We need a remote-controlled fire water monitor for open-air museums with old timber buildings, about 100 a year. The museum's own fire crew runs them and does its own repairs, so one person has to be able to change a motor on site without taking the water pipework apart. It should throw 60 l/s from 8 bar, reach a roof 50 m away, and change on command from a straight jet to a spray at least 60 degrees wide. It has to turn a full circle, aim from 5 degrees below level to 80 up, and move at 8 degrees a second or better. If the power fails it must hold its aim, let someone aim it by hand, and still know where it points when power returns.

It stands on a ring main above ground: 159 mm steel pipe, centre 216 mm up, which starts downhill at 9 degrees 330 mm to one side of the monitor. We supply that piece of main, its support there and a shut-off for each monitor. The monitor's inlet is DN100 PN16, and everything wet has to take 16 bar. Supply is 24 V DC, 290 W with all movements running, and all monitors share one RS-485 line to the fire post. They stand out in rain and snow all year, so IP55 for anything electrical, and the crew must be able to drain it before frost. Nothing may rise more than 2 m above the ground, even aimed straight up. The monitor alone, dry, should stay under 60 kg so that two people can lift it on.

We're a pipework and machining shop that also casts. At this volume we won't make moulds or dies for plastic parts, and we can't cut special gear teeth ourselves.

The designer's answer:

**What the water does to the machine**

1. **Loads.** 8 bar gives √(2 × 800,000 / 1,000) = 40 m/s without losses; I count on 38. The recoil is 60 kg/s × 38 m/s = 2.3 kN. With a level jet, 416 mm above the pan swivel, that is 0.96 kN·m on the swivel and 1.65 kN·m at the top of the main. Pressure on a 100 mm seal bore pushes each swivel apart with 6.3 kN at 8 bar and 12.6 kN at 16.

**Keeping the recoil off the drives**

2. **An S-shaped waterway that returns to the centre line.** Both bends swing 155 mm out and come back, so the jet's line passes through the point where the axes cross. A simpler barrel left 155 mm off the pan axis would load that drive with 2,300 × 0.155 = 356 N·m. A fork that splits the water needs a second tilt swivel, with its seals and balls. In the S, 10 mm of welding error costs only 23 N·m.

3. **Stainless tube 108 × 4 and bought weld elbows.** The 155 mm is a 55 mm weld neck plus an R100 elbow. The barrel's two offset elbows are R150, which turn the water 61 degrees where R100 would need 77. At the spool's lower weld the level jet bends the tube with 2.3 kN × 0.536 m = 1.23 kN·m, or 38 MPa on its 32.8 cm³. The mouth ends 780 mm from the tilt axis.

**A swivel that turns under 12.6 kN**

4. **Two full rows of 8 mm balls.** There are 44 at radius 57 and 67 at radius 87, 40 mm apart, running in grooves cut into case and journal. Both rows bear both ways. Plain collars would rub with 12.6 kN × 0.15 × 0.072 m = 136 N·m from pressure alone. The same case and journal serve pan and tilt. Case and journal are sand-cast 304, because each joins a disc, a weld neck and, on the case, a worm block.

5. **Two seals with a weep hole between them.** Water that passes the first O-ring runs out before it reaches the grease. The races lie at least 30 mm from the welds, and the water seal's bore is finished after welding.

**Holding without power, yet turning by hand**

6. **A self-locking worm at the joint and a reversible one at the motor.** The 80-tooth wheel and single-start worm have a 4.8 degree lead and no brake. A spur train would need one, with a release for hand use. The handwheel sits on the main worm's shaft and must turn the motor backwards, so the 12:1 first stage has four starts at 18.4 degrees. Both throated bronze wheels are bought.

7. **Torque and speed.** The tilt lifts about 15 kg of barrel and water at roughly 0.34 m, or 50 N·m. With seals and ball friction I design for 150 N·m, and for 100 on the pan. A 100 W, 1,500 rpm motor gives 0.64 × 12 × 0.73 × 80 × 0.435 = 195 N·m, and 1,500 / 12 / 80 = 1.56 rpm, or 9.4 degrees a second. By hand, 150 N·m needs 150 / (80 × 0.435) = 4.3 N·m, about 62 N at the rim's centre, plus the motor's drag.

8. **A stop that allows a full circle.** A fixed stop would cost the pan its own width and the lug's. A loose dog slides 14 degrees each way in its slot and gives that back. At the 390 N·m current limit the lug presses with 390 / 0.077 = 5.1 kN on about 25 mm², or 200 MPa. That is close to the yield point of 304, so end switches slow the drive from 4 degrees before each stop. Creeping doesn't lower the stall force, so the controller must also cut the current limit there.

9. **Absolute encoders on the motors.** They count 4,096 turns without power; the pan uses 960. Handwheel turns are therefore counted too.

**Jet and spray from one nozzle**

10. **A sliding sleeve round a fixed baffle.** Forward, its bore gathers the sheet of water into a jet; 28 mm back, it lets the sheet out as a cone. Crossed vanes in the reducer straighten the flow first. Two seals of 76 mm at 0.5 N/mm take about 240 N, and the actuator gives 500; the wiper's drag and the water's push on the flared mouth are still to be measured. Nozzle body, sleeve, gear heads and motor cans are aluminium to save weight.

**Standing on the main**

11. **A thicker main under the branch.** It has a 6 mm wall, and the sloping length 4.5. I estimate 160 MPa at the branch weld with the level jet; pressure and fatigue must be added to that before release, and the weld tested. With a level jet square to the main, the 120 × 80 × 4 post bends with 2.3 kN × 1.014 m on 40.9 cm³, or 57 MPa; a diagonal jet brings about 73 MPa at its corners.

12. **A bought wafer butterfly valve**, clamped between the flanges by eight M16 × 120 bolts.

**Wires across a turning joint**

13. **Hanging loops.** The pan turns only half a circle each way, so two trunk cables in slack loops do without slip rings. The control box stays on the main; a junction box rides on the lower bend. Encoder signals run in screened twisted pairs. Their trunk is separate from the power trunk; in the short lead to each motor, the motor's wires lie outside the screen. Each lead has its own coded plug in the junction box.

**Making, at 100 a year**

- Main, post, branch and short tubes: sawn; saddles and the branch opening milled.
- Cases, journals and handwheels: sand cast, then machined.
- Flange, reducer, nozzle parts, motor cans and worms (screw-cut): turned.
- Gear heads, drive spacers and end caps: milled.
- Vanes, stop rings, hoops and plates: cut from sheet or strip.
- Boxes, lids and door: sintered PA12, which needs no mould.
- Bought: valve, elbows, worm wheels, motors, actuator, bearings, seals, switches.

**Assembly**

1. Weld post, main, branch and flange. Slide on the hoops with the conduit and clamp them; weld on the box stand.
2. Ream each stop ring with its journal and keep them as a pair. Weld inlet, lower bend and barrel, finish the seal bores, pressure-test and paint.
3. Fit wheels, stop rings and seals. Hang the flange bolts now: the pan case later leaves 122 mm above their washers, and a bolt with its head is 130 mm long.
4. Lay the stop dog and the tilt's stop block in their slots with grease. Lower the lower bend onto the inlet, feed in the balls and plug the holes.
5. Wind in the worm, add the gear head, whose screws also hold the rear bearing, set the bearings' play, then add handwheel, motor and can. Push the barrel into the tilt case, feed in its balls and do the same there.
6. Fit the junction box, screw on the nozzle, set valve and monitor on the branch, fit the box and lay the cables.
7. Zero the encoders at the stops.

To change a motor, free its lead in the junction box, then take out three can screws and two tie bolts; it draws out with its worm. Then zero that axis again.

**Check against the brief**

- 60 l/s at 8 bar: to be tested.
- 50 m reach: to be tested.
- Spray of 60 degrees: to be tested; I estimate 78.
- Full circle: met, ±180 degrees, with no overlap at the ends. Tilt: met, −10 to +90.
- 8 degrees a second: met, 9.4.
- Holding without power: to be tested. The worm locks only above a friction of about 0.08, so vibration could make it creep; if it does, the motors need brakes with a hand release, which aren't drawn.
- Aiming by hand: to be tested for effort. Knowing its aim afterwards: met.
- Motor change by one person without opening the waterway: met, five screws hold its 1.3 kg.
- 159 mm main at 216 mm, with its 9 degree slope: met. DN100 PN16: met.
- 16 bar: to be tested on every welded group.
- 24 V, 290 W: met at the design torques of 150 and 100 N·m, (5.5 × 250 / 195 + 1) A × 24 V = 193 W plus a few watts of electronics. With both motors at their full rating the drives alone would take 288 W, which leaves no margin, and both at their 11 A limits would overload the 15 A fuse. The controller must therefore hold pan, tilt and spray to 11.5 A together, or 276 W; so far the model has only the 11 A limits. Starting all three at once isn't shown: if friction at rest is 0.15, 11 A moves 265 N·m, and they need 11 × 250 / 265 + 1 = 11.4 A. Measure that before release, or have the controller start them in turn.
- Shared RS-485 line: met; only the last monitor's plug ends it.
- IP55: to be tested.
- Draining: missed in part. The cock is in the inlet flange, and about 0.2 litre stays on the shut valve disc. Before release, the ring main must get a drain at its lowest point, so that opening the valve lets this water fall into the emptied main; if the main is kept full in winter, the shut-off must instead be one that drains its own outlet side. The model still lacks both the drain and such a shut-off.
- 2 m height: met, 1,014 + 780 = 1,794 mm.
- 60 kg: not shown. I estimate 45 to 55 kg, too close for a guess; add up the drawn pieces before release, lighten the cast cases if the sum is over, and weigh the first one.

The races are not hardened. I estimate 870 N on the pan's worst ball with a level jet, enough to bed the race in. That stays open: the races must get hardened inserts, which the model lacks, or the dents and the play they leave must be worked out and put to the buyer. Any play is to be watched in service.

design.py (build123d, millimetres) builds the pieces and their assembly, and ends with product, the parts list, where each made piece names the folder of its shop programs. Its other words: bodies: what moves as one, the first standing still; joins: how the copies of a body hold; joints: a tree, each at 0 in the pose drawn; holds_by: the pair that keeps a setting, or hand, or load; stops: copies that meet at the end of a range; couples: gears, screws, belts and cables; followers: pushed along until they touch; cables: drawn only; order: each copy with the way it comes from, and how far; show: about six seconds of the product at work; stands: false if it is held, hung or bolted down; mounted: what a wall, door or bench holds; pushed: stays until it is moved on; yearly: how many are made in a year; spec: the ratings, loads, sizes and flows of such a product; drives: what moves each axis; tools: tool points with their payload; tolerances: datums, sizes and fits that matter, by piece. Part 1 of 4:

FILE: design.py
"""Remote fire water monitor, DN100, 60 l/s, on its valve and a length of the ring main."""
from math import acos, asin, atan, atan2, cos, degrees, hypot, pi, radians, sin, sqrt, tan

from build123d import *


# ---- Axes
MAIN_Z, VALVE_Z, PAN_Z, TILT_Z = 216, 399, 598, 1014
SITE_TURN = -13  # the main, against the tilt axis as parked
ELEVATION = 70  # the barrel as parked
ELEVATION_RANGE, PAN_RANGE = (-10, 90), 180
STROKE = 28  # of the spray sleeve

# ---- Main, post and branch
MAIN_D, MAIN_WALL, TEE_WALL = 159, 4.5, 6  # the length under the branch bears the jet's moment of 1,650 N m
MAIN_FROM, MAIN_TO = -330, 430  # the ring main runs on beyond both ends
MAIN_SLOPE, SLOPE_LENGTH = 9, 470
POST_AT, POST_W, POST_H, POST_WALL, POST_R = -193, 120, 80, 4, 6
POST_TOP = MAIN_Z - sqrt((MAIN_D / 2) ** 2 - (POST_H / 2 - POST_WALL) ** 2)
TUBE_D, TUBE_WALL = 108, 4
TUBE_R, WAY_R = TUBE_D / 2, TUBE_D / 2 - TUBE_WALL

# ---- Flanges, DN100 PN16 to GOST 12820 and 12821, and the wafer valve between them
FLANGE_R, RAISED_R, BOLT_R, BOLT_HOLE, BOLTS, BOLT_LENGTH = 107.5, 79, 90, 18, 8, 120
BOLT_TURN, WASHER_T, BOLT_LEAN = 180 / BOLTS, 3, 4.2  # the bolts go in leaning outward, past the journal
DRAIN_Z, DRAIN_TURN, DRAIN_D, DRAIN_THREAD = 11, 135, 8, 10  # in the inlet flange's rim, the lowest place above the valve
FIXED_CLIP_R, FIXED_CLIP_TURN = 98, 90  # holds the standing end of the cable loops
VALVE_LENGTH, VALVE_D, LINER_D, VALVE_BORE, STEM_D = 52, 156, 124, 100, 16
VALVE_NECK, VALVE_PAD, NOTCH_PLATE = 160, 172, 177  # along the stem
LEVER_LEAN, LEVER_HEAD, GRIP_FROM, GRIP_TO = 8, 74, 152, 252
STOP_R, STOP_PIN = 33, 8
BRANCH_FLANGE_T, BRANCH_SOCKET, BRANCH_FLANGE_H = 20, 18, 23
INLET_FLANGE_T, INLET_FLANGE_H = 19, 53
BRANCH_FLANGE_Z = VALVE_Z - VALVE_LENGTH / 2 - BRANCH_FLANGE_H
INLET_Z = VALVE_Z + VALVE_LENGTH / 2
BRANCH_TOP = BRANCH_FLANGE_Z + BRANCH_SOCKET - MAIN_Z

# A turned piece is its "outside" and "inside" from the low end up, as (radius, z) with "C" for a chamfer or "R" for a radius,
# its "grooves" (outside) and "reliefs" (inside) as (root radius, from, to), its "threads" as (d, pitch, from, to, male), and its ball "races" as (radius, z, 1 inside or -1 outside).
BRANCH_FLANGE = dict(
    outside=[(FLANGE_R, 0, "C1"), (FLANGE_R, BRANCH_FLANGE_T, "C1"), (RAISED_R + 3, BRANCH_FLANGE_T), (RAISED_R, BRANCH_FLANGE_H)],
    inside=[(TUBE_R, 0, "C1"), (TUBE_R, BRANCH_FLANGE_H, "C0.5")])  # the fillet welds fill its play on the tube
INLET_FLANGE = dict(
    outside=[(RAISED_R, 0), (RAISED_R + 3, 3), (FLANGE_R, 3, "C1"), (FLANGE_R, INLET_FLANGE_T, "C1"), (68, INLET_FLANGE_T, "R5"), (TUBE_R + 2, 44, "R5"), (TUBE_R + 2, INLET_FLANGE_H, "C1.5")],
    inside=[(WAY_R, 0, "C0.5"), (WAY_R, INLET_FLANGE_H)])

# ---- Swivel, the same for pan and tilt: z runs from the case's middle toward its open side, the worm lies along y at +x
CASE_R, CASE_HALF, NECK_R, COLLAR_R, WELD_END = 95, 29, 59.5, 61, 55  # case and journal have long weld necks
BLOCK_HALF, BLOCK_END, BLEND = 22, 66, 60  # the worm block, across and along the worm, and how it runs into the round
DRAFT, CASE_STOCK = 1, 2.5  # of the castings: degrees, and what is machined off
CASE_TAPER = CASE_HALF * tan(radians(DRAFT))
BALL_D, ROWS = 8, [(57, -19, 44), (87, 21, 67)]  # radius, z and balls of each row; both rows bear both ways
(SMALL_ROW, _, _), (LARGE_ROW, _, _) = ROWS
RACE, RACE_OFFSET, CHANNEL = BALL_D / 2 + 0.05, 0.03, (2, 0.3)  # a grease channel in its root leaves each race two flanks
PLUG_TURN, PLUG_PAD, PLUG_SEAT, PLUG_D, PLUG_LENGTH, FILL_D = 130, (18, 102), 15, 10, 8, 8.2  # the balls go in through two plugged holes
PLUG_PLAY = 0.6  # neither a plug nor the pin under it can press on the balls
PLUG_FACE = LARGE_ROW + BALL_D / 2 + PLUG_PLAY + PLUG_LENGTH
ROOM_R, ROOM_FLOOR, DISC_AT, WHEEL_SHOULDER = 84, -12.5, 14.5, 76
JOURNAL_BORE, JOURNAL_END, WET_BORE, WET_END, BACK_BORE = 44, -42.5, 50, -44, 52.5
WET_STOCK = 0.4  # the water seal's bore is finished after the bend is welded on
PLAY, LAND_GAP = 0.03, 0.15  # a side: off the shaft of a running or sliding fit, and between journal and case
CORD, GROOVE_W, GROOVE_DEPTH, MOVING_DEPTH, THIN_CORD = 2.65, 3.6, 2, 2.3, 1.5  # O-rings of 2.65 cord are squeezed 25% at rest and 13% where they move
WATER_SEAL, BACK_SEAL, DUST_SEAL = -38.5, -28.5, 26.8
WEEP_Z, WEEP_D = -32.7, 3  # what passes the water seal runs out here, ahead of the back seal and the grease
WHEEL_SEAT, WHEEL_HALF, WHEEL_SCREW_R, WHEEL_HOLES, WHEEL_HOLE_TURN, WHEEL_THREAD, WHEEL_PIN = 58, 7, 65, 8, 32, 12.5, (6, 28)
PIN_SLIP, PIN_ROOM, PIN_SLOT = 0.02, 0.3, 7  # over the pins in ring and wheel; the length of the slot in the wheel
NIPPLE_Z = -8
CLIP_R, CLIP_TURN, CLIP_REACH, CLIP_T, CLIP_THREAD, TRUNK_D = 86, 108, 17, 1.2, 8.2, 8  # the clip that takes the cables along
SHEET, PLATE, THICK_PLATE = 3.04, 4.76, 9.53  # stock thicknesses
EDGE_BREAK = 0.4  # round both faces of the case and both ends of the conduit

# End stops: the lugs of a ring on the wheel meet a piece that stands in a slot of the case's floor. The tilt's fills the slot; the pan's is a short dog,
# which the lug takes along to either end of the slot, so that the pan has its whole turn. Angles run between the centres of round ends
STOP_TRACK, SLOT_TURN, SLOT_DEPTH, DOG_W, DOG_PLAY, DOG_ARC, LUG_ARC, STOP_LUG_R = 77, 180, 4.6, 8, 0.2, 12, 16, 79
SLOT_ARC = LUG_ARC + 2 * DOG_ARC
DOG_TRAVEL = (SLOT_ARC - DOG_ARC) / 2
SWITCH_R, SWITCH_TURNS, NOTCH_W, NOTCH_ROOT = 69, (50, 90), 10, 64  # the limit switches stand flush in the floor and see notches in the ring
TILT_TRAVEL = [ELEVATION - end for end in ELEVATION_RANGE]  # of the journal in its case, to the lowest and the highest elevation
STOP_LUGS = [[SLOT_TURN - PAN_RANGE], [SLOT_TURN - way * (SLOT_ARC + LUG_ARC) / 2 - travel for way, travel in zip((1, -1), TILT_TRAVEL)]]
STOP_NOTCHES = [[turn + PAN_RANGE for turn in SWITCH_TURNS], [turn - travel for turn, travel in zip(SWITCH_TURNS, TILT_TRAVEL)]]

MODULE, TEETH, WORM_D = 2, 80, 24  # axial module; one start, right hand, self-locking at 4.8 degrees
CENTRES = (MODULE * TEETH + WORM_D) / 2
FIRST_MODULE, FIRST_TEETH, FIRST_WORM_D, FIRST_STARTS = 1, 48, 12, 4  # at 18.4 degrees the handwheel turns this stage back, even from rest
FIRST_CENTRES = (FIRST_MODULE * FIRST_TEETH + FIRST_WORM_D) / 2
BACKLASH, FLANK = 0.1, 20  # in modules; degrees

CASE = dict(
    outside=[(TUBE_R, -WELD_END, "C1"), (TUBE_R, WET_END), (NECK_R, -37, "R2"), (NECK_R, -CASE_HALF, "C1"), (CASE_R - CASE_TAPER, -CASE_HALF), (CASE_R + CASE_TAPER, CASE_HALF)],
    inside=[(WET_BORE - WET_STOCK, -WELD_END), (WET_BORE - WET_STOCK, WET_END), (WET_BORE, WET_END), (WET_BORE, WATER_SEAL + 2.5), (WET_BORE + 1, WEEP_Z - 1.6), (BACK_BORE, WEEP_Z - 1.6),
            (BACK_BORE, BACK_SEAL + 2), (BACK_BORE + 0.7, -25), (SMALL_ROW + LAND_GAP, -25), (SMALL_ROW + LAND_GAP, ROOM_FLOOR, "C0.5"), (ROOM_R, ROOM_FLOOR, "C1"), (ROOM_R, DISC_AT - 1),
            (LARGE_ROW + LAND_GAP, DISC_AT - 1), (LARGE_ROW + LAND_GAP, CASE_HALF, "C0.7")],
    races=[(r - RACE_OFFSET, z, 1) for r, z, _ in ROWS])


def o_groove(r, z, width=GROOVE_W, depth=GROOVE_DEPTH):
    return r - depth, z - width / 2, z + width / 2


JOURNAL = dict(
    outside=[(WET_BORE - LAND_GAP, JOURNAL_END, "C0.7"), (WET_BORE - LAND_GAP, BACK_SEAL - 3), (BACK_BORE - LAND_GAP, BACK_SEAL - 3, "C0.5"), (BACK_BORE - LAND_GAP, -24.5),
             (SMALL_ROW - LAND_GAP, -24.5, "C0.5"), (SMALL_ROW - LAND_GAP, ROOM_FLOOR + 0.3), (WHEEL_SEAT - PLAY, ROOM_FLOOR + 0.3, "C0.5"), (WHEEL_SEAT - PLAY, WHEEL_HALF),
             (WHEEL_SHOULDER, WHEEL_HALF, "C0.5"), (WHEEL_SHOULDER, DISC_AT, "R1"), (LARGE_ROW - LAND_GAP, DISC_AT, "C0.5"), (LARGE_ROW - LAND_GAP, CASE_HALF, "C0.5"),
             (COLLAR_R, CASE_HALF, "R1"), (COLLAR_R, 37, "R2"), (TUBE_R, 41, "R2"), (TUBE_R, WELD_END, "C1")],
    inside=[(JOURNAL_BORE, JOURNAL_END, "C2"), (JOURNAL_BORE, -31), (WAY_R, -8), (WAY_R, WELD_END)],
    grooves=[o_groove(WET_BORE, WATER_SEAL, depth=MOVING_DEPTH), o_groove(BACK_BORE, BACK_SEAL, depth=MOVING_DEPTH), o_groove(LARGE_ROW + LAND_GAP, DUST_SEAL, 2, 1.3)],
    races=[(r + RACE_OFFSET, z, -1) for r, z, _ in ROWS])
WHEEL_TIP = MODULE * (TEETH / 2 + 1.5)
WHEEL = dict(outside=[(WHEEL_TIP, -WHEEL_HALF), (WHEEL_TIP, WHEEL_HALF)], inside=[(WHEEL_SEAT, -WHEEL_HALF, "C0.7"), (WHEEL_SEAT, WHEEL_HALF, "C0.7")])

# ---- Worm shaft and what sits on it: z runs along the worm toward the handwheel
WORM_HALF, WORM_NECK = 22, 9.2
BEARING_7002, BEARING_AT, BEARING_626 = (15, 32, 9, 20.4), 47, (6, 19, 6, 10.2)  # bore, outside, width, inner ring
BEARING_END = BEARING_AT + BEARING_7002[2]
BORE_R = BEARING_7002[1] / 2
BLOCK_SCREWS = 30  # square pattern of M5 on both ends of the block
CAP_T, CAP_SPIGOT, DISC_T = 6, 4, 5
HEAD_AT, HEAD_HALF, HEAD_R, HEAD_ROOM, HEAD_FLOOR, HEAD_PILOT = 124, 18, 36, 28, 5, 14
HEAD_FOOT, HEAD_TUBE, HEAD_ROUND = 45, 17, 8
HEAD_SCREW_R, HEAD_SCREW_TURN, FOOT_SCREWS = 32, 60, (24, 22)
SPACER_END, SPACER_BORE, SPACER_SPIGOT, SPACER_SEAL = HEAD_AT - HEAD_HALF, 22, 4, (14, 24, 7)  # the seal parts the gear head from the case
FIRST_HALF, FIRST_HUB, HEAD_NIPPLE_X = 4, 13, 12
HANDWHEEL_AT, HANDWHEEL_D, RIM_D, HUB_D, HUB_FROM, HUB_TO, SPOKE_W, SPOKE_T, SPOKES = 235, 160, 22, 32, -20, 12, 26, 10, 3
SHAFT_R, SHAFT_KEY, SHAFT_KEYS = 6, (4, 14), (HEAD_AT + 4, HANDWHEEL_AT - 4)  # DIN 6885
SHAFT_END = HANDWHEEL_AT + HUB_TO + 12
BUSH_SEAL = HANDWHEEL_AT + HUB_FROM - 6  # an O-ring on the shaft closes the way under the spacer bush
WORM_TIP = WORM_D / 2 + MODULE
WORM = dict(
    outside=[(7.505, -BEARING_END, "C0.5"), (7.505, -BEARING_AT), (WORM_NECK, -BEARING_AT), (WORM_NECK, -WORM_HALF - 4), (WORM_TIP, -WORM_HALF), (WORM_TIP, WORM_HALF), (WORM_NECK, WORM_HALF + 4),
             (WORM_NECK, BEARING_AT), (7.505, BEARING_AT), (7.505, BEARING_END + 1), (7, BEARING_END + 3), (7, HEAD_AT - FIRST_HALF, "C0.3"), (SHAFT_R - 0.01, HEAD_AT - FIRST_HALF),
             (SHAFT_R - 0.01, SHAFT_END - 14, "C0.5"), (5, SHAFT_END - 14), (5, SHAFT_END, "C1")],
    inside=[(1.45, -BEARING_END), (0, 2.5 - BEARING_END), (0, SHAFT_END - 2.5), (1.45, SHAFT_END)],  # centre holes
    grooves=[(3.9, SHAFT_END - 14, SHAFT_END - 11.5), o_groove(SHAFT_R, BUSH_SEAL, 2, 1)], threads=[(10, 1.5, SHAFT_END - 11.5, SHAFT_END, True)])
THRUST_DISC = dict(outside=[(BORE_R - PLAY, 0, "C0.5"), (BORE_R - PLAY, DISC_T, "C0.5")], inside=[(0, 0), (0, DISC_T - 1), (12.5, DISC_T - 1), (12.5, DISC_T)])
FIRST_TIP = FIRST_MODULE * (FIRST_TEETH / 2 + 1.5)
FIRST_WHEEL = dict(outside=[(FIRST_TIP, -FIRST_HALF), (FIRST_TIP, FIRST_HALF), (11, FIRST_HALF, "R1"), (11, FIRST_HUB, "C0.5")], inside=[(SHAFT_R, -FIRST_HALF, "C0.5"), (SHAFT_R, FIRST_HUB, "C0.5")])
BUSH_LENGTH = HANDWHEEL_AT + HUB_FROM - HEAD_AT - FIRST_HUB
BUSH_WAIST = 36
BUSH_BORE, BUSH_MOUTH, SEAL_LEAD_ANGLE = SHAFT_R + 0.1, SHAFT_R + 0.6, 18  # both mouths are wider than the free O-ring and lead it in, ISO 3601-2
BUSH_LEAD = (BUSH_MOUTH - BUSH_BORE) / tan(radians(SEAL_LEAD_ANGLE))
BUSH = dict(
    outside=[(7.5, 0, "C0.2"), (7.5, BUSH_WAIST), (8 - PLAY, BUSH_WAIST + 1), (8 - PLAY, BUSH_LENGTH, "C0.5")],
    inside=[(BUSH_MOUTH, 0), (BUSH_BORE, BUSH_LEAD, "R1"), (BUSH_BORE, BUSH_LENGTH - BUSH_LEAD, "R1"), (BUSH_MOUTH, BUSH_LENGTH)])
LID_T, LID_BOSS, LIP_SEAL = 4, 68, (16, 24, 7)
HEAD_LID = dict(
    outside=[(HEAD_ROOM - PLAY, -3, "C0.5"), (HEAD_ROOM - PLAY, 0), (HEAD_R, 0), (HEAD_R, LID_T, "C1"), (18, LID_T, "R5"), (16, 30), (16, LID_BOSS, "C1")],
    inside=[(9, -3, "C0.5"), (9, 34), (8, 35), (8, LID_BOSS - LIP_SEAL[2]), (LIP_SEAL[1] / 2, LID_BOSS - LIP_SEAL[2]), (LIP_SEAL[1] / 2, LID_BOSS, "C0.5")])

# ---- Motor and its can: z runs from the gear head's foot away from it
CAN_R, CAN_WALL, CAN_LID_T, CAN_SHELL_AT, CAN_SEAM, CAN_END, CAN_SPIGOT, CAN_FLOOR = 56, 3, 12, 4, 45, 84, 15, 5
CAN_SCREWS, CAN_SCREW_Z, CAN_SEAL_Z, CAN_GLAND = 3, 9, 15.3, (0, -31)
MOTOR_LEAD_D = 7  # one hybrid cable for the motor and its encoder
CAN_THREAD, TIE_THREAD = 7, 7.5  # both blind, so that no hole passes the seal by
CAN_FIT = CAN_R - CAN_WALL
CAN_MOUTH = CAN_FIT + 0.8  # wider than the free seal, which so passes the screw holes untouched
MOTOR_D, MOTOR_LENGTH, MOTOR_NOSE, MOTOR_SHAFT, MOTOR_SHAFT_END, TIE_BOLTS, ENCODER = 88, 54, -3, 8, -19, 76, (36, 11)
TUBE_BORE_R, MOTOR_WORM_HALF, TOP_BEARING, WORM_SET_Z = BEARING_626[1] / 2 + 0.02, 11, -65, (-8.5, -15)
MOTOR_WORM_TIP = FIRST_WORM_D / 2 + FIRST_MODULE
TIP_R = BEARING_626[0] / 2 - 0.005  # a push fit in the top bearing, so that the motor draws out with its worm
MOTOR_WORM = dict(
    outside=[(TIP_R, TOP_BEARING - BEARING_626[2], "C0.5"), (TIP_R, TOP_BEARING + 0.5), (4.6, TOP_BEARING + 0.5), (4.6, -HEAD_FOOT - MOTOR_WORM_HALF - 2), (MOTOR_WORM_TIP, -HEAD_FOOT - MOTOR_WORM_HALF),
             (MOTOR_WORM_TIP, -26), (8, -25), (8, MOTOR_NOSE - 1, "C0.5")],
    grooves=[(4.6, -HEAD_FOOT + MOTOR_WORM_HALF, -26)])
CAN_LID = dict(
    outside=[(CAN_R, 0, "C1"), (CAN_R, CAN_SHELL_AT), (CAN_MOUTH - 0.05, CAN_SHELL_AT), (CAN_MOUTH - 0.05, CAN_LID_T), (CAN_FIT - 0.05, CAN_LID_T + 0.8), (CAN_FIT - 0.05, CAN_SHELL_AT + CAN_SPIGOT, "C0.7")],
    inside=[(TUBE_BORE_R, 0, "C0.5"), (TUBE_BORE_R, CAN_LID_T, "C0.5"), (MOTOR_D / 2 + 1, CAN_LID_T), (MOTOR_D / 2 + 1, CAN_SHELL_AT + CAN_SPIGOT, "C0.5")],
    grooves=[o_groove(CAN_FIT, CAN_SEAL_Z)])
CAN_SHELL = dict(
    outside=[(CAN_R, CAN_SHELL_AT, "C0.5"), (CAN_R, CAN_SEAM, "C1")],
    inside=[(CAN_MOUTH, CAN_SHELL_AT, "C0.5"), (CAN_MOUTH, CAN_LID_T + 0.1), (CAN_FIT, CAN_LID_T + 1.5), (CAN_FIT, CAN_SEAM, "C0.7")])
CAN_CAP = dict(
    outside=[(CAN_FIT - 0.05, CAN_SEAM - CAN_SPIGOT, "C0.7"), (CAN_FIT - 0.05, CAN_SEAM), (CAN_R, CAN_SEAM, "C1"), (CAN_R, CAN_END, "R3")],
    inside=[(49, CAN_SEAM - CAN_SPIGOT, "C0.5"), (49, CAN_END - CAN_FLOOR, "R2"), (0, CAN_END - CAN_FLOOR), (0, CAN_END)])

# ---- Inlet spool, with a boss for the pressure sensor
SPOOL_Z = INLET_Z + INLET_FLANGE_H
SPOOL_LENGTH = PAN_Z - WELD_END - SPOOL_Z
BOSS_Z, BOSS_TURN, BOSS_D, BOSS_AT, BOSS_LENGTH, SENSOR_LENGTH = 30, 77, 20, 50, 16, 46
BOSS = dict(outside=[(BOSS_D / 2 - 0.1, 0, "C0.5"), (BOSS_D / 2 - 0.1, BOSS_LENGTH, "C0.5")], inside=[(6, 0), (6, BOSS_LENGTH)], threads=[(12, 1.5, 0, BOSS_LENGTH, False)])

# ---- Bends, of hot-formed weld elbows (GOST 30753 and 17375) and two short tubes: both stand OFFSET off the centre line and come back to it
TIGHT_R, OFFSET_R, BARREL_LEAD = 100, 150, 50
OFFSET = WELD_END + TIGHT_R
FOOT_ANGLE = degrees(acos(1 - OFFSET / (2 * TIGHT_R)))
OFFSET_ANGLE = degrees(acos(1 - OFFSET / (2 * OFFSET_R)))
RISER_Z = PAN_Z + WELD_END + 2 * TIGHT_R * sin(radians(FOOT_ANGLE))
RISER_LEAD = TILT_Z - TIGHT_R - RISER_Z
REDUCER_AT = TIGHT_R + BARREL_LEAD + 2 * OFFSET_R * sin(radians(OFFSET_ANGLE))
TIE_W, TIE_T, TIE_CABLE = 4.8, 1.3, 8

# ---- Nozzle: z runs along the barrel from the root of the nozzle body
NOZZLE_ROOT, SPIGOT_END, SPIGOT_R, SPIGOT_SEAL = 90, 134, 34, 129.8  # on the reducer
BODY_R, NOSE_R, THROAT_R, BODY_SHOULDER, SEAT_AT, NOSE_SEALS = 42, 38, 29, 105, 226, (160, 215)
SPIDER_AT, SPIDER_T, SPIDER_HUB, SPIDER_ARM, SPIDER_ARMS, SPIDER_CORNER = SPIGOT_END - NOZZLE_ROOT, 12, 11, 4, 3, 3.5
SLEEVE_AT, SLEEVE_LENGTH, DISC_FROM, DISC_TO, WIPER = 86, 191, 45, 53, (6, 6)
BAFFLE_AT, BAFFLE_R, BAFFLE_CONE, BAFFLE_H, BAFFLE_FLOOR = 240, 22, 4, 12, 5  # the sheet of water narrows behind its sharp rim, which meters the 60 l/s
VANE_T, VANE_FROM, VANE_TO, CONE_FROM, CONE_TO, CONE_END_R = 1.52, 8, 68, 3, 80, 34
NOZZLE_SCREWS_Z, FLAT_Y, FLAT_FROM, FLAT_TO, BRACKET_SCREWS = 30, 40, 10, 43, 14
ACTUATOR_Y, ACTUATOR_W, ACTUATOR_FROM, ACTUATOR_LENGTH, ACTUATOR_SCREWS, ROD_D = 70, 36, 18, 80, 20, 10
BRACKET_W, BRACKET_T, BRACKET_UP, BRACKET_CABLE = 32, 7, 22, 10
SLIDE_PLAY = 0.08  # a side, before nose and sleeve are anodised
LUG_SCREW_R, LUG_SCREW_TURN = 52.5, 12
REDUCER = dict(
    outside=[(TUBE_R, 0), (TUBE_R, CONE_FROM), (38, 83), (38, 85), (36, 85), (36, 103, "C1.3"), (SPIGOT_R - PLAY, 103), (SPIGOT_R - PLAY, SPIGOT_END, "C0.7")],
    inside=[(WAY_R, 0), (WAY_R, CONE_FROM), (CONE_END_R, CONE_TO), (THROAT_R, 92), (THROAT_R, SPIGOT_END)],
    grooves=[(34.5, 85, 89), o_groove(SPIGOT_R, SPIGOT_SEAL)], threads=[(72, 2, 89, 103, True)])
NOZZLE_BODY = dict(
    outside=[(BODY_R, 0, "C1"), (BODY_R, BODY_SHOULDER, "C1"), (NOSE_R - SLIDE_PLAY, BODY_SHOULDER), (NOSE_R - SLIDE_PLAY, SEAT_AT + 6, "C1")],
    inside=[(36, 0, "C0.5"), (36, 14), (35, 14), (35, 34), (SPIGOT_R, 36), (SPIGOT_R, SPIDER_AT + SPIDER_T), (THROAT_R, SPIDER_AT + SPIDER_T), (THROAT_R, SEAT_AT), (THROAT_R + 6, SEAT_AT + 6)],
    grooves=[o_groove(NOSE_R, z, depth=MOVING_DEPTH) for z in NOSE_SEALS], reliefs=[(36.3, 14, 18)], threads=[(72, 2, 0, 14, False)])
SKIRT_DEPTH = BODY_SHOULDER + STROKE + 1.5 - SLEEVE_AT  # ends within the disc, which keeps the wall whole; the actuator stops before the shoulders meet
WIPER_FOOT = (46.2, 2, WIPER[1])  # snaps into the skirt
SLEEVE = dict(
    outside=[(48, 0, "C1"), (48, DISC_FROM), (57.5, DISC_FROM, "C1"), (57.5, DISC_TO, "R2"), (43, DISC_TO, "R2"), (43, 152, "R2"), (49, 158, "R2"), (49, 175, "R2"), (54, 180, "R2"), (62, 180, "R5"), (62, SLEEVE_LENGTH, "R5")],
    inside=[(45, 0, "C0.5"), (45, WIPER[1]), (BODY_R + 0.2, WIPER[1]), (BODY_R + 0.2, SKIRT_DEPTH), (NOSE_R, SKIRT_DEPTH, "C1"), (NOSE_R, SLEEVE_LENGTH - 13), (NOSE_R + 13, SLEEVE_LENGTH)],
    reliefs=[WIPER_FOOT])
SPIDER = dict(outside=[(SPIGOT_R - 0.05, 0, "C0.5"), (SPIGOT_R - 0.05, SPIDER_T, "C0.5")], inside=[(5.1, 0), (5.1, SPIDER_T)])
STEM_FROM, STEM_TO = SPIDER_AT - 13, BAFFLE_AT + BAFFLE_FLOOR + 13
STEM = dict(
    outside=[(5, STEM_FROM, "C1"), (5, SPIDER_AT + SPIDER_T), (7, SPIDER_AT + SPIDER_T), (7, BAFFLE_AT), (5, BAFFLE_AT), (5, STEM_TO, "C1")],
    threads=[(10, 1.5, STEM_FROM, SPIDER_AT + 4, True), (10, 1.5, BAFFLE_AT + BAFFLE_FLOOR - 2, STEM_TO, True)])
BAFFLE = dict(outside=[(9, 0), (BAFFLE_R, BAFFLE_CONE), (BAFFLE_R, BAFFLE_H, "C1")], inside=[(5.1, 0), (5.1, BAFFLE_FLOOR), (12.5, BAFFLE_FLOOR), (12.5, BAFFLE_H)])  # its lock nut lies half sunk

# ---- Hoops, conduit and the stand of the control box
HOOP_AT, HOOP_W, HOOP_GAP, HOOP_EAR, HOOP_BOLT_Z = (94, 238), 20, 5, 30, 103  # along the sloping main
HOOP_R = MAIN_D / 2 + 0.05
CONDUIT_D, CONDUIT_WALL, CONDUIT_FROM, CONDUIT_TURN = 21.3, 2.5, 84, 12
CONDUIT_LENGTH = SLOPE_LENGTH - CONDUIT_FROM
CONDUIT_PIPE = {side: [(r, z, f"C{EDGE_BREAK}") for z in (0, CONDUIT_LENGTH)] for side, r in (("outside", CONDUIT_D / 2), ("inside", CONDUIT_D / 2 - CONDUIT_WALL))}
EAR_Y = HOOP_GAP / 2 + SHEET
STAND_SCREWS, STAND_BAR, STAND_X, STAND_TOP = (150, 140), 20, -20, 40  # a square bar with a plate on it

# ---- Control box: x to the right, y up, z from its back toward the door
BOX_AT, BOX_LEAN = (-546, 5.5, 559), 5
BOX_W, BOX_H, BOX_R, BOX_WALL, BOX_RIM, BASE_DEPTH, GASKET_T, BOX_DEPTH, DRIP = 240, 190, 10, 3, 7, 52, 3, 118, 7
GASKET_GAP = 2  # between stops: the closed-cell EPDM foam is squeezed by a third
GASKET_AT = (GASKET_GAP - GASKET_T) / 2
LID_SCREWS = (BOX_W - 2 * 24, BOX_H - 2 * 26)
DOOR_W, DOOR_H, DOOR_T, DOOR_Y, DOOR_GAP, RECESS, HINGE_R = 220, 162, 4, 2, 1.5, 14, 4
HINGE_X, HINGE_Z, CATCH_H, CATCH_W = -DOOR_W / 2 + HINGE_R, BOX_DEPTH - HINGE_R, 66, 12
DOOR_REST, CATCH_RISE = 11, 16  # the open door lies on the rim this far from its pins; a finger hooks under the catch's lip
DOOR_OPEN = 2 * degrees(atan(DOOR_REST / HINGE_R))
GLAND_X, GLAND_Z, GLAND_HOLE = (-80, -42, -10, 30, 60, 86), 28, 16.4  # M16 x 1.5, with lock nuts; the first is a vent
BOARD_W, BOARD_H, BOARD_T, BOARD_AT, BOARD_SCREWS = 150, 100, 1.6, (12, 19, 14), (140, 90)
TERMINAL_X, TERMINAL_Z, STOP_TERMINAL_Y, ISOLATOR_TERMINAL_X = (-54, -34, -6, 34, 61.2), 5.5, 32, -45  # on the board
SOCKET_PEGS, SOCKET_PEG_IN, SOCKET_PEG_D = 19.7, 4.6, 3  # of the signal trunk's socket, Molex Micro-Fit 43045-1800: apart, in from the edge, and their holes
BOARD_PROPS = [(-45, -28), (25, -28)]  # two more screws behind the terminals
STOP_AT, ISOLATOR_AT = (0, 28), (-40, 0)

# ---- Junction box behind the lower bend: x to the left, y up, z toward the back
JUNCTION_AT, JUNCTION_W, JUNCTION_H, JUNCTION_DEPTH, JUNCTION_LID = (-218, 793), 72, 124, 44, 4
JUNCTION_SCREWS, JUNCTION_FEET, TERMINAL_SCREWS = (60, 112), (18, 76), 100
POLES, POLE_PITCH, STRIP_W, STRIP_H = 23, 3.81, 25, 17  # of the terminal strip
JUNCTION_GLAND_Z = 24
JUNCTION_GLANDS = [*((x, -JUNCTION_H / 2, 0, -1) for x in (-12, 12)), *((-JUNCTION_W / 2, y, -1, 0) for y in (-36, -12, 12, 36)), (-12, JUNCTION_H / 2, 0, 1)]  # x, y and the way out

UP = (Align.CENTER, Align.CENTER, Align.MIN)
DOWN = (Align.CENTER, Align.CENTER, Align.MAX)
FLIP = Rot(180, 0, 0)


# ---- Sections
def corners(points):
    """A closed outline with its chamfers and radii worked out: (x, y, radius of the arc that ends there; + turns left, 0 is a line)."""
    out = []
    for before, here, after in zip(points[-1:] + points[:-1], points, points[1:] + points[:1]):
        if len(here) == 2:
            out.append((*here, 0))
            continue
        p, size = Vector(here[:2]), float(here[2][1:])
        a, b = (Vector(before[:2]) - p).normalized(), (Vector(after[:2]) - p).normalized()
        rounded = here[2][0] == "R"
        leg = size / tan(radians(a.get_angle(b)) / 2) if rounded else size
        out += [(*tuple(p + a * leg)[:2], 0), (*tuple(p + b * leg)[:2], rounded * (size if a.cross(b).Z < 0 else -size))]
    return [q for p, q in zip(out[-1:] + out[:-1], out) if hypot(p[0] - q[0], p[1] - q[1]) > 1e-6]


def outline(points, plane=Plane.XY):
    """The face inside an outline of corners."""
    loop = corners(points)
    with BuildSketch(plane) as sketch:
        with BuildLine():
            for a, b in zip(loop[-1:] + loop[:-1], loop):
                RadiusArc(a[:2], b[:2], -b[2]) if b[2] else Line(a[:2], b[:2])
        make_face()
    return sketch.sketch


def round_of(shape):
    """The corners of a turned piece's half section: up its outside and down its inside."""
    outside = shape["outside"]
    return outside + shape.get("inside", [(0, outside[0][1]), (0, outside[-1][1])])[::-1]


def half_section(shape):
    """The half section of a turned piece, with its grooves and reliefs."""
    face = outline(round_of(shape), Plane.XZ)
    for way, kind in ((1, "grooves"), (-1, "reliefs")):
        for r, start, end in shape.get(kind, ()):
            face -= outline([(r, start), (r + 5 * way, start), (r + 5 * way, end), (r, end)], Plane.XZ)
    for race in shape.get("races", ()):
        face -= race_section(*race)
    return face


def race_section(r, z, way):
    with BuildSketch(Plane.XZ) as section:
        with Locations((r, z)):
            Circle(RACE)
        with Locations((r + way * (BALL_D / 2 + CHANNEL[1]) / 2, z)):
            Rectangle(BALL_D / 2 + CHANNEL[1], CHANNEL[0])
    return section.sketch


def plain(outside, inside=None):
    return half_section(dict(outside=outside, inside=inside) if inside else dict(outside=outside))


def radial(r, z, turn):
    """A place on a round face, its z pointing outward."""
    return Rot(0, 0, turn) * Pos(r, 0, z) * Rot(0, 90, 0)


def ring_of(count, start=0):
    return [start + 360 * k / count for k in range(count)]


def polar(r, turn):
    return r * cos(radians(turn)), r * sin(radians(turn))


def grid(size, at=(0, 0)):
    return [(at[0] + i * size[0] / 2, at[1] + j * size[1] / 2) for i, j in ((1, 1), (-1, 1), (-1, -1), (1, -1))]


PITCH = {3: 0.5, 4: 0.7, 5: 0.8, 6: 1, 8: 1.25, 10: 1.5}


def tapped(places, d, depth, drilled=None):
    """The room of blind tapped holes that go in along -z of each place: the thread, the core hole beyond it and the drill's point."""
    core, drilled = (d - PITCH[d]) / 2, drilled or depth + 3 * PITCH[d]
    with BuildPart() as hole:
        revolve(outline([(0, 0), (d / 2, 0), (d / 2, -depth), (core, -depth), (core, -drilled), (0, -drilled - core / tan(radians(70)))], Plane.XZ), Axis.Z)
    return [place * hole.part for place in places]


def worm_lead(module, starts):
    return pi * module * starts


def tooth_gap(module, teeth, starts, worm_d, half):
    """One gap of a throated wheel: what a right-handed worm sweeps out as the two roll together. It points along x in the middle plane."""
    pitch_r, worm_r = module * teeth / 2, worm_d / 2
    centres, hob_r = pitch_r + worm_r, worm_r + 1.25 * module

    def flank(r, z, side):
        deepest, turns = sqrt(hob_r ** 2 - z ** 2), []
        for k in range(61):
            u = deepest - (deepest - centres + r) * k / 60  # from the worm's axis toward the wheel's
            along = side * ((pi / 4 + BACKLASH / 2) * module - (hypot(u, z) - worm_r) * tan(radians(FLANK))) + module * starts / 2 * atan2(z, u)
            chord = sqrt(max(r ** 2 - (centres - u) ** 2, 0))
            turns += [side * (atan2(y, centres - u) - (y - along) / pitch_r) for y in (chord, -chord)]
        return polar(r, side * degrees(max(turns)))

    faces = []
    for z in (k * (half + 0.1) / 3 for k in range(-3, 4)):
        root = centres - sqrt(hob_r ** 2 - z ** 2)
        top = min(root + 2.6 * module, pitch_r + 1.7 * module)
        left, right = ([flank(root + (top - root) * share, z, side) for share in (0, 0.15, 0.4, 0.7, 1)] for side in (1, -1))
        with BuildSketch(Plane.XY.offset(z)) as gap:
            with BuildLine():
                Spline(*right)
                Line(right[-1], left[-1])
                Spline(*left[::-1])
                Line(left[0], right[0])
            make_face()
        faces.append(gap.sketch)
    with BuildPart() as cutter:
        loft(faces)
    return cutter.part


def worm_grooves(module, starts, worm_d, middle, half, turn):
    """The turns of a right-handed worm's groove; one crosses the middle plane at the angle turn."""
    lead, r = worm_lead(module, starts), worm_d / 2
    wide = lambda out: (lead / starts + 2 * BACKLASH * module) / 4 + out * tan(radians(FLANK))
    root, top = -1.25 * module, 1.1 * module
    with BuildPart() as groove:
        sweep(outline([(r + root, -wide(root)), (r + top, -wide(top)), (r + top, wide(top)), (r + root, wide(root))], Plane.XZ), Edge.make_helix(lead, lead, r), is_frenet=True)
    turns = int(half / lead) + 1
    return [Pos(0, 0, middle + k * lead) * Rot(0, 0, turn + start) * groove.part for start in ring_of(starts) for k in range(-turns, turns)]


def keyseat(key, place):
    """The room of a parallel key, as deep as DIN 6885 sinks it into the shaft."""
    with BuildPart() as seat:
        with BuildSketch(Plane(place).offset(-key_depth(key))):
            SlotOverall(key[1], key[0])
        extrude(amount=key[0])
    return seat.part


def key_depth(key):
    return key[0] / 2 + 0.5


def keyway_to(key, bore_r):
    return bore_r + key[0] - key_depth(key) + 0.3


def along_bend(radius, angle):
    """From the start of a bend that heads along z and turns toward -x, to the place so many degrees on."""
    return Pos(-radius, 0, 0) * Rot(0, -angle, 0) * Pos(radius, 0, 0)


def elbow(radius, angle):
    """A weld elbow that bends toward -x, cut to its angle."""
    with BuildPart() as piece:
        with BuildSketch():
            Circle(TUBE_R)
            Circle(WAY_R, mode=Mode.SUBTRACT)
        revolve(axis=Axis((-radius, 0, 0), (0, -1, 0)), revolution_arc=angle)
    return piece.part


def tube(length):
    with BuildPart() as piece:
        with BuildSketch():
            Circle(TUBE_R)
            Circle(WAY_R, mode=Mode.SUBTRACT)
        extrude(amount=length)
    return piece.part


# ---- Where the groups stand
SITE = Rot(0, 0, SITE_TURN)
SLOPE = SITE * Pos(MAIN_FROM, 0, MAIN_Z) * Rot(0, -MAIN_SLOPE, 0)
VALVE = SITE * Pos(0, 0, VALVE_Z)
BOLT_PLACES = [SITE * Rot(0, 0, turn) * Pos(BOLT_R, 0) * Rot(0, 0, 90) for turn in ring_of(BOLTS, BOLT_TURN)]
INLET = SITE * Pos(0, 0, INLET_Z)
DRAIN = radial(FLANGE_R, DRAIN_Z, DRAIN_TURN)
FIXED_CLIP = Rot(0, 0, FIXED_CLIP_TURN) * Pos(FIXED_CLIP_R, 0, INLET_FLANGE_T)
BOSS_PLACE = radial(BOSS_AT, SPOOL_Z + BOSS_Z, BOSS_TURN)
SWIVELS = [Pos(0, 0, PAN_Z) * Rot(0, 180, 0), Pos(0, 0, TILT_Z) * Rot(0, 90, 0)]  # both cases ride on the lower bend
WORM_IN_CASE = Plane((CENTRES, 0, 0), x_dir=(0, 0, 1), z_dir=(0, 1, 0)).location
WORMS = [swivel * WORM_IN_CASE for swivel in SWIVELS]
HEADS = [worm * Pos(0, 0, HEAD_AT) * Rot(0, 0, turn) for worm, turn in zip(WORMS, (90, 0))]  # the pan's can stands up, the tilt's hangs down
CAN_ON_HEAD = Pos(FIRST_CENTRES, HEAD_FOOT, 0) * Rot(-90, 0, 0)
CANS = [head * CAN_ON_HEAD for head in HEADS]
CAN_SCREW_TURNS = ring_of(CAN_SCREWS, 30)
FOOT = Pos(0, 0, PAN_Z + WELD_END)
RISER_TUBE = Pos(-OFFSET, 0, RISER_Z)
RISER = RISER_TUBE * Rot(0, 180, 0)
LOWER_QUARTER = Pos(-OFFSET, 0, TILT_Z - TIGHT_R) * Rot(0, 0, 180)
BARREL = Pos(0, 0, TILT_Z) * Rot(90 - ELEVATION, 0, 0)
UPPER_QUARTER = BARREL * Pos(WELD_END, 0, 0) * Rot(0, 90, 0)
BARREL_TUBE = BARREL * Pos(OFFSET, 0, TIGHT_R)
OFFSETS = [BARREL_TUBE * Pos(0, 0, BARREL_LEAD), BARREL * Pos(0, 0, REDUCER_AT) * Rot(0, 180, 0)]
REDUCER_PLACE = BARREL * Pos(0, 0, REDUCER_AT)
NOZZLE = REDUCER_PLACE * Pos(0, 0, NOZZLE_ROOT)
SLEEVE_PLACE = NOZZLE * Pos(0, 0, SLEEVE_AT)
ACTUATOR = NOZZLE * Pos(0, ACTUATOR_Y, ACTUATOR_FROM)
TIES = [FOOT * along_bend(TIGHT_R, FOOT_ANGLE - 10), RISER * Pos(0, 0, -38), UPPER_QUARTER * along_bend(TIGHT_R, 50), OFFSETS[0] * along_bend(OFFSET_R, 14),
        OFFSETS[1] * along_bend(OFFSET_R, 42), OFFSETS[1] * along_bend(OFFSET_R, 2)]
HOOPS = [SLOPE * Pos(-at, 0, 0) for at in HOOP_AT]
CONDUIT = SLOPE * Rot(CONDUIT_TURN, 0, 0) * Pos(-CONDUIT_FROM, 0, -HOOP_R - SHEET - CONDUIT_D / 2) * Rot(0, -90, 0)
BOX = SITE * Pos(BOX_AT) * Rot(0, -BOX_LEAN, 0) * Rot(90, 0, 0)
BOARD = BOX * Pos(BOARD_AT)
BOX_GLANDS = [Pos(x, -BOX_H / 2, GLAND_Z) * Rot(90, 0, 0) for x in GLAND_X]
STOP_IN_BOX = Pos(-BOX_W / 2, *STOP_AT) * Rot(0, -90, 0)
JUNCTION = Plane((JUNCTION_AT[0], TUBE_R + PLATE, JUNCTION_AT[1]), x_dir=(-1, 0, 0), z_dir=(0, 1, 0)).location
JUNCTION_PORTS = [Plane((x, y, JUNCTION_GLAND_Z), x_dir=(0, 0, 1), z_dir=(u, v, 0)).location for x, y, u, v in JUNCTION_GLANDS]
STAND = BOX * Pos(STAND_X, 0, -SHEET - STAND_BAR / 2) * Rot(-90, 0, 0)
STAND_FOOT = Plane(STAND.inverse() * SLOPE * Rot(-degrees(asin((BOX_AT[1] + SHEET + STAND_BAR / 2) / (MAIN_D / 2))), 0, 0) * Pos(0, 0, MAIN_D / 2))  # touches the main
JUNCTION_TAB = tuple((JUNCTION.inverse() * RISER_TUBE * Pos(0, 0, 5)).position)[:2]


# ---- Main, post and branch
def main_tube(start, end, mitre_at, lean, wall):
    with BuildPart() as piece:
        with BuildSketch(Plane.YZ.offset(start)):
            Circle(MAIN_D / 2)
            Circle(MAIN_D / 2 - wall, mode=Mode.SUBTRACT)
        extrude(amount=end - start)
        split(bisect_by=Plane((mitre_at, 0, 0), z_dir=(cos(radians(lean)), 0, sin(radians(lean)))), keep=Keep.TOP if lean > 0 else Keep.BOTTOM)
    return piece.part


def make_main():
    with BuildPart() as piece:
        add(main_tube(MAIN_FROM - 20, MAIN_TO, MAIN_FROM, MAIN_SLOPE / 2, TEE_WALL))
        Cylinder(VALVE_BORE / 2, MAIN_D, align=UP, mode=Mode.SUBTRACT)
    return piece.part


def make_sloping_main():
    return main_tube(-SLOPE_LENGTH, 20, 0, -MAIN_SLOPE / 2, MAIN_WALL)


def make_branch():
    with BuildPart() as piece:
        revolve(plain([(TUBE_R, 0), (TUBE_R, BRANCH_TOP)], [(TUBE_R - TUBE_WALL, 0), (TUBE_R - TUBE_WALL, BRANCH_TOP)]), Axis.Z)
        Cylinder(MAIN_D / 2, 2 * TUBE_D, rotation=(0, 90, 0), mode=Mode.SUBTRACT)  # saddle
    return piece.part


def make_post():
    with BuildPart() as piece:
        with BuildSketch():
            RectangleRounded(POST_W, POST_H, POST_R)
            RectangleRounded(POST_W - 2 * POST_WALL, POST_H - 2 * POST_WALL, POST_R - POST_WALL, mode=Mode.SUBTRACT)
        extrude(amount=POST_TOP)
        with Locations((0, 0, MAIN_Z)):
            Cylinder(MAIN_D / 2, 2 * POST_W, rotation=(0, 90, 0), mode=Mode.SUBTRACT)  # saddle
    return piece.part


def flange(shape):
    with BuildPart() as piece:
        revolve(half_section(shape), Axis.Z)
        with PolarLocations(BOLT_R, BOLTS, BOLT_TURN):
            Hole(BOLT_HOLE / 2)
    return piece.part


def make_branch_flange():
    return flange(BRANCH_FLANGE)


def make_inlet_flange():
    with BuildPart() as piece:
        add(flange(INLET_FLANGE))
        with Locations(DRAIN):
            Hole(DRAIN_D / 2, FLANGE_R - WAY_R + 2)
            Hole(5, DRAIN_THREAD)  # M10 x 1
            Hole(4.5, DRAIN_THREAD + 2)
        add(tapped([FIXED_CLIP], 5, CLIP_THREAD), mode=Mode.SUBTRACT)
    return piece.part


def make_spool():
    with BuildPart() as piece:
        add(tube(SPOOL_LENGTH))
        with Locations(radial(TUBE_R, BOSS_Z, BOSS_TURN)):
            Hole(BOSS_D / 2, 10)
    return piece.part


def turned(shape):
    with BuildPart() as piece:
        revolve(half_section(shape), Axis.Z)
    return piece.part


def make_boss():
    return turned(BOSS)


# ---- Swivel
PAD_FROM = CENTRES - BLOCK_HALF - 0.5  # where the milled ends of the block begin
BLOCK_ENDS = [WORM_IN_CASE * Rot(turn, 0, 0) * Pos(0, 0, BLOCK_END) for turn in (0, 180)]
CLIP = Rot(0, 0, CLIP_TURN) * Pos(CLIP_R, 0, -CASE_HALF) * Rot(180, 0, 0)
BLOCK_HOLES, BLOCK_THREAD = grid((BLOCK_SCREWS, BLOCK_SCREWS)), 12


PLUGS = [radial(PLUG_FACE, z, PLUG_TURN) for _, z, _ in ROWS]
WEEP = radial(NECK_R, WEEP_Z, 0)  # on the tilt it points down


def case_body(half):
    """The round, the worm block and the plugs' pad as cast; they narrow from the parting at the open side."""
    grow = half * tan(radians(DRAFT))
    with BuildPart() as body:
        with BuildSketch(Plane.XY.offset(half)) as plan:
            Circle(CASE_R + grow)
            with Locations((CENTRES + BLOCK_HALF + grow, 0)):
                Rectangle(3 * BLOCK_HALF, 2 * (BLOCK_END + CASE_STOCK + grow), align=(Align.MAX, Align.CENTER))
            fillet(plan.vertices().group_by(Axis.X)[-2], BLEND)
            with Locations(Rot(0, 0, PLUG_TURN)):
                Rectangle(PLUG_PAD[1] + grow, PLUG_PAD[0] + 2 * grow, align=(Align.MIN, Align.CENTER))
            fillet(plan.vertices().sort_by_distance((*polar(CASE_R, PLUG_TURN), 0))[:2], 3)
        extrude(amount=-2 * half, taper=DRAFT)
    return body.part


def on_track(start, end, play=0):
    """A round-ended arc of the stops' track; play makes it wider, but no longer."""
    short = degrees(play / STOP_TRACK)
    with BuildSketch() as arc:
        SlotArc(Edge.make_circle(STOP_TRACK, start_angle=start + short, end_angle=end - short), DOG_W + 2 * play)
    return arc.sketch

def stop_slot():
    return on_track(SLOT_TURN - SLOT_ARC / 2, SLOT_TURN + SLOT_ARC / 2, DOG_PLAY)


def faced_case():
    """The body with its two faces and the ends of its block machined."""
    with BuildPart() as body:
        add(case_body(CASE_HALF))
        with Locations(*[(PAD_FROM, side * (BLOCK_END + CASE_STOCK * 2), 0) for side in (1, -1)]):
            Box(3 * BLOCK_HALF, 4 * CASE_STOCK, 3 * CASE_HALF, align=(Align.MIN, Align.CENTER, Align.CENTER), mode=Mode.SUBTRACT)
    return body.part


def make_worm_case():
    with BuildPart() as piece:
        add(faced_case())
        chamfer(piece.faces().filter_by(Plane.XY).edges(), EDGE_BREAK)
        revolve(plain([*CASE["outside"][:4], (NECK_R + 2, -CASE_HALF), (NECK_R + 2, 0)]), Axis.Z)
        revolve(outline([(0, -WELD_END), *CASE["inside"], (LARGE_ROW + 2, CASE_HALF), (LARGE_ROW + 2, CASE_HALF + 1), (0, CASE_HALF + 1)], Plane.XZ), Axis.Z, mode=Mode.SUBTRACT)
        for race in CASE["races"]:
            revolve(race_section(*race), Axis.Z, mode=Mode.SUBTRACT)
        extrude(Pos(0, 0, ROOM_FLOOR) * stop_slot(), amount=SLOT_DEPTH, dir=(0, 0, -1), mode=Mode.SUBTRACT)
        with Locations(WORM_IN_CASE):
            Cylinder(BORE_R, 2 * BLOCK_END, mode=Mode.SUBTRACT)
        with Locations(*BLOCK_ENDS):
            Cone(BORE_R - 0.5, BORE_R + 0.5, 1, align=DOWN, mode=Mode.SUBTRACT)  # lead-in
        add(tapped([end * Pos(*at) for end in BLOCK_ENDS for at in BLOCK_HOLES], 5, BLOCK_THREAD), mode=Mode.SUBTRACT)
        with Locations(*[(*polar(SWITCH_R, turn), -CASE_HALF) for turn in SWITCH_TURNS]):
            Hole(4, CASE_HALF + ROOM_FLOOR)  # M8 x 1, limit switches
        add(tapped([CLIP], 5, CLIP_THREAD, CLIP_THREAD + 1.5), mode=Mode.SUBTRACT)
        for plug, (r, _, _) in zip(PLUGS, ROWS):
            with Locations(plug):
                Cylinder(PLUG_SEAT / 2, 4, align=UP, mode=Mode.SUBTRACT)
                Hole(PLUG_D / 2, PLUG_LENGTH + 1.5)  # M10 x 1
                Hole(PLUG_D / 2 - 0.5, PLUG_LENGTH + 3)
                Hole(FILL_D / 2, PLUG_FACE - r + 1)
        with Locations(WEEP):
            Hole(WEEP_D / 2, NECK_R - WET_BORE - 1.5)
        with Locations(radial(CASE_R, NIPPLE_Z, 180)):
            Hole(3, 14)  # M6, grease nipple
    return piece.part


WHEEL_PLACES = [polar(WHEEL_SCREW_R, turn) for turn in ring_of(WHEEL_HOLES, WHEEL_HOLE_TURN)]
# Before the journal is welded, its stop ring is screwed to it, the pin holes are drilled and reamed 6 H7 through both and eased to a slip fit in the ring, and the two stay a numbered pair.
# The wheel is clamped between them and centred by its seat. The first pin keys it in a radial slot, and the second has room until the first gives, so any wheel fits any journal
WHEEL_PIN_PLACES = WHEEL_PLACES[:4:3]  # unevenly set, so that wheel and ring go on one way only
WHEEL_SCREW_PLACES = [at for at in WHEEL_PLACES if at not in WHEEL_PIN_PLACES]
RING_AT = -WHEEL_HALF - PLATE
PIN_DEPTH = RING_AT + WHEEL_PIN[1] - WHEEL_HALF + 1


def make_journal():  # its disc closes the case
    with BuildPart() as piece:
        revolve(half_section(JOURNAL), Axis.Z)
        add(tapped([Pos(*at, WHEEL_HALF) * FLIP for at in WHEEL_SCREW_PLACES], 5, WHEEL_THREAD), mode=Mode.SUBTRACT)
        with Locations(*[(*at, WHEEL_HALF) for at in WHEEL_PIN_PLACES]):
            Cylinder(WHEEL_PIN[0] / 2, PIN_DEPTH, align=UP, mode=Mode.SUBTRACT)
    return piece.part


def stop_ring_flat(n):
    lugs = STOP_LUGS[n]
    with BuildSketch() as flat:
        Circle(STOP_LUG_R)
        Circle(WHEEL_SEAT + DOG_PLAY, mode=Mode.SUBTRACT)
        for lug, following in zip(lugs, [*lugs[1:], lugs[0] + 360]):
            add(on_track(lug + LUG_ARC / 2, following - LUG_ARC / 2, DOG_PLAY), mode=Mode.SUBTRACT)
        with Locations(*[Rot(0, 0, turn) * Pos(STOP_TRACK, 0) for turn in STOP_NOTCHES[n]]):
            RectangleRounded(2 * (STOP_TRACK - NOTCH_ROOT), NOTCH_W, 2, mode=Mode.SUBTRACT)
    return flat.sketch


def stop_ring(n):
    with BuildPart() as piece:
        extrude(stop_ring_flat(n), amount=PLATE, dir=(0, 0, 1))
        with Locations(*[Pos(*at) * FLIP for at in WHEEL_SCREW_PLACES]):
            CounterSinkHole(2.75, 5.6, PLATE, 90)
        with Locations(*WHEEL_PIN_PLACES):
            Hole((WHEEL_PIN[0] + PIN_SLIP) / 2)
    return piece.part


def make_pan_stop_ring():
    return stop_ring(0)


def make_tilt_stop_ring():
    return stop_ring(1)


def stop_piece(arc):
    with BuildPart() as piece:
        extrude(on_track(-arc / 2, arc / 2), amount=THICK_PLATE, dir=(0, 0, 1))
    return piece.part


def make_stop_dog():
    return stop_piece(DOG_ARC)


def make_stop_block():
    return stop_piece(SLOT_ARC)


def throated(shape, centres, throat):
    """The half section of a worm wheel's blank."""
    with BuildSketch(Plane.XZ) as section:
        add(outline(round_of(shape)))
        with Locations((centres, 0)):
            Circle(throat, mode=Mode.SUBTRACT)
    return section.sketch


def make_worm_wheel():
    gap = tooth_gap(MODULE, TEETH, 1, WORM_D, WHEEL_HALF)
    with BuildPart() as piece:
        revolve(throated(WHEEL, CENTRES, WORM_D / 2 - MODULE), Axis.Z)
        with Locations(*WHEEL_SCREW_PLACES):
            Hole(2.75)
        with BuildSketch():
            with Locations(WHEEL_PIN_PLACES[0]):
                SlotOverall(PIN_SLOT, WHEEL_PIN[0] + PIN_SLIP, rotation=WHEEL_HOLE_TURN)
            with Locations(WHEEL_PIN_PLACES[1]):
                Circle((WHEEL_PIN[0] + PIN_ROOM) / 2)
        extrude(amount=WHEEL_HALF, both=True, mode=Mode.SUBTRACT)
        with PolarLocations(0, TEETH):
            add(gap, mode=Mode.SUBTRACT, clean=False)
    return piece.part


def make_first_wheel():
    gap = tooth_gap(FIRST_MODULE, FIRST_TEETH, FIRST_STARTS, FIRST_WORM_D, FIRST_HALF)
    with BuildPart() as piece:
        revolve(throated(FIRST_WHEEL, FIRST_CENTRES, FIRST_WORM_D / 2 - FIRST_MODULE), Axis.Z)
        Box(keyway_to(SHAFT_KEY, SHAFT_R), SHAFT_KEY[0], 60, align=(Align.MIN, Align.CENTER, Align.CENTER), mode=Mode.SUBTRACT)
        with PolarLocations(0, FIRST_TEETH):
            add(gap, mode=Mode.SUBTRACT, clean=False)
    return piece.part


def make_worm_shaft():
    with BuildPart() as piece:
        revolve(half_section(WORM), Axis.Z)
        for groove in worm_grooves(MODULE, 1, WORM_D, 0, WORM_HALF + 6, 90):
            add(groove, mode=Mode.SUBTRACT)
        add([keyseat(SHAFT_KEY, radial(SHAFT_R, z, 0)) for z in SHAFT_KEYS], mode=Mode.SUBTRACT)
    return piece.part


def make_motor_worm():
    thread_end = MOTOR_WORM["grooves"][0][1] + 1
    with BuildPart() as piece:
        revolve(half_section(MOTOR_WORM), Axis.Z)
        split(bisect_by=Plane.XY.offset(thread_end), keep=Keep.BOTTOM)
        for groove in worm_grooves(FIRST_MODULE, FIRST_STARTS, FIRST_WORM_D, -HEAD_FOOT, MOTOR_WORM_HALF + 3, 180 / FIRST_STARTS):
            add(groove, mode=Mode.SUBTRACT)
        revolve(split(half_section(MOTOR_WORM), Plane.XY.offset(thread_end), mode=Mode.PRIVATE), Axis.Z)
        with Locations((0, 0, MOTOR_SHAFT_END - 2)):
            Cylinder(MOTOR_SHAFT / 2, 20, align=UP, mode=Mode.SUBTRACT)
        with Locations(*[radial(8, z, 0) for z in WORM_SET_Z]):
            Hole(2, 6)  # M4, on the flat of the motor's shaft
    return piece.part


def make_thrust_disc():
    return turned(THRUST_DISC)


BLOCK_FACE = [(*at, "R1.5") for at in grid((2 * CASE_HALF, 2 * BLOCK_HALF))]


def make_end_cap():
    with BuildPart() as piece:
        extrude(outline(BLOCK_FACE), amount=CAP_T)
        revolve(plain([(BORE_R - PLAY, -CAP_SPIGOT, "C0.5"), (BORE_R - PLAY, 0)]), Axis.Z)
        Hole(5)  # M10, sets the bearings' play
        with Locations(*[(*at, CAP_T) for at in BLOCK_HOLES]):
            CounterSinkHole(2.75, 5.6, CAP_T, 90)
    return piece.part


def make_drive_spacer():
    with BuildPart() as piece:
        extrude(outline(BLOCK_FACE, Plane.XY.offset(BLOCK_END)), amount=SPACER_END - BLOCK_END)
        revolve(plain([(BORE_R - PLAY, BEARING_END, "C0.5"), (BORE_R - PLAY, BLOCK_END)]), Axis.Z)  # holds the rear bearing
        revolve(plain([(HEAD_PILOT - PLAY, SPACER_END), (HEAD_PILOT - PLAY, SPACER_END + SPACER_SPIGOT, "C0.5")]), Axis.Z)
        with Locations((0, 0, HEAD_AT)):
            Hole(SPACER_BORE / 2, HEAD_AT)
            with Locations(*BLOCK_HOLES):
                Hole(2.75, HEAD_AT)
        with Locations((0, 0, SPACER_END + SPACER_SPIGOT)):
            Hole(SPACER_SEAL[1] / 2, SPACER_SEAL[2])
            Cone(SPACER_SEAL[1] / 2 - 0.5, SPACER_SEAL[1] / 2 + 0.5, 1, align=DOWN, mode=Mode.SUBTRACT)  # lead-in
    return piece.part


LID_SCREW_PLACES = [polar(HEAD_SCREW_R, turn) for turn in ring_of(3, HEAD_SCREW_TURN)]
HEAD_THREAD = 9
HEAD_NIPPLE = Pos(HEAD_NIPPLE_X, -HEAD_R) * Rot(90, 0, 0)
TUBE_FLOOR = TOP_BEARING - BEARING_626[2]
HEAD_OUTLINE = [(FIRST_CENTRES + HEAD_TUBE, -HEAD_R), (FIRST_CENTRES + HEAD_TUBE, HEAD_FOOT), (FIRST_CENTRES - HEAD_TUBE, HEAD_FOOT), (FIRST_CENTRES - HEAD_TUBE, HEAD_R, "R8"),
                (-HEAD_R, HEAD_R, f"R{HEAD_R}"), (-HEAD_R, -HEAD_R, f"R{HEAD_R}")]


def make_gear_head():
    with BuildPart() as piece:
        extrude(outline(HEAD_OUTLINE), amount=HEAD_HALF, both=True)
        fillet(piece.edges().filter_by(Axis.Y).group_by(Axis.X)[-1], HEAD_ROUND)
        with Locations((0, 0, HEAD_HALF)):
            Hole(HEAD_ROOM, 2 * HEAD_HALF - HEAD_FLOOR)
            Cone(HEAD_ROOM - 0.5, HEAD_ROOM + 0.5, 1, align=DOWN, mode=Mode.SUBTRACT)  # lead-in
        Hole(HEAD_PILOT)
        with Locations(*BLOCK_HOLES):
            Hole(2.75, HEAD_HALF)
        with Locations(CAN_ON_HEAD):
            Hole(TUBE_BORE_R, -TUBE_FLOOR)
            Hole(6.5, 2 - TUBE_FLOOR)  # clears the bearing's inner ring
        with Locations(HEAD_NIPPLE):
            Hole(3, 14)  # M6, grease nipple
        add(tapped([Pos(*at, HEAD_HALF) for at in LID_SCREW_PLACES] + [CAN_ON_HEAD * Pos(*at) for at in grid(FOOT_SCREWS)], 4, HEAD_THREAD), mode=Mode.SUBTRACT)
    return piece.part


def make_head_lid():
    with BuildPart() as piece:
        revolve(half_section(HEAD_LID), Axis.Z)
        with Locations(*LID_SCREW_PLACES):
            Hole(2.25)
    return piece.part
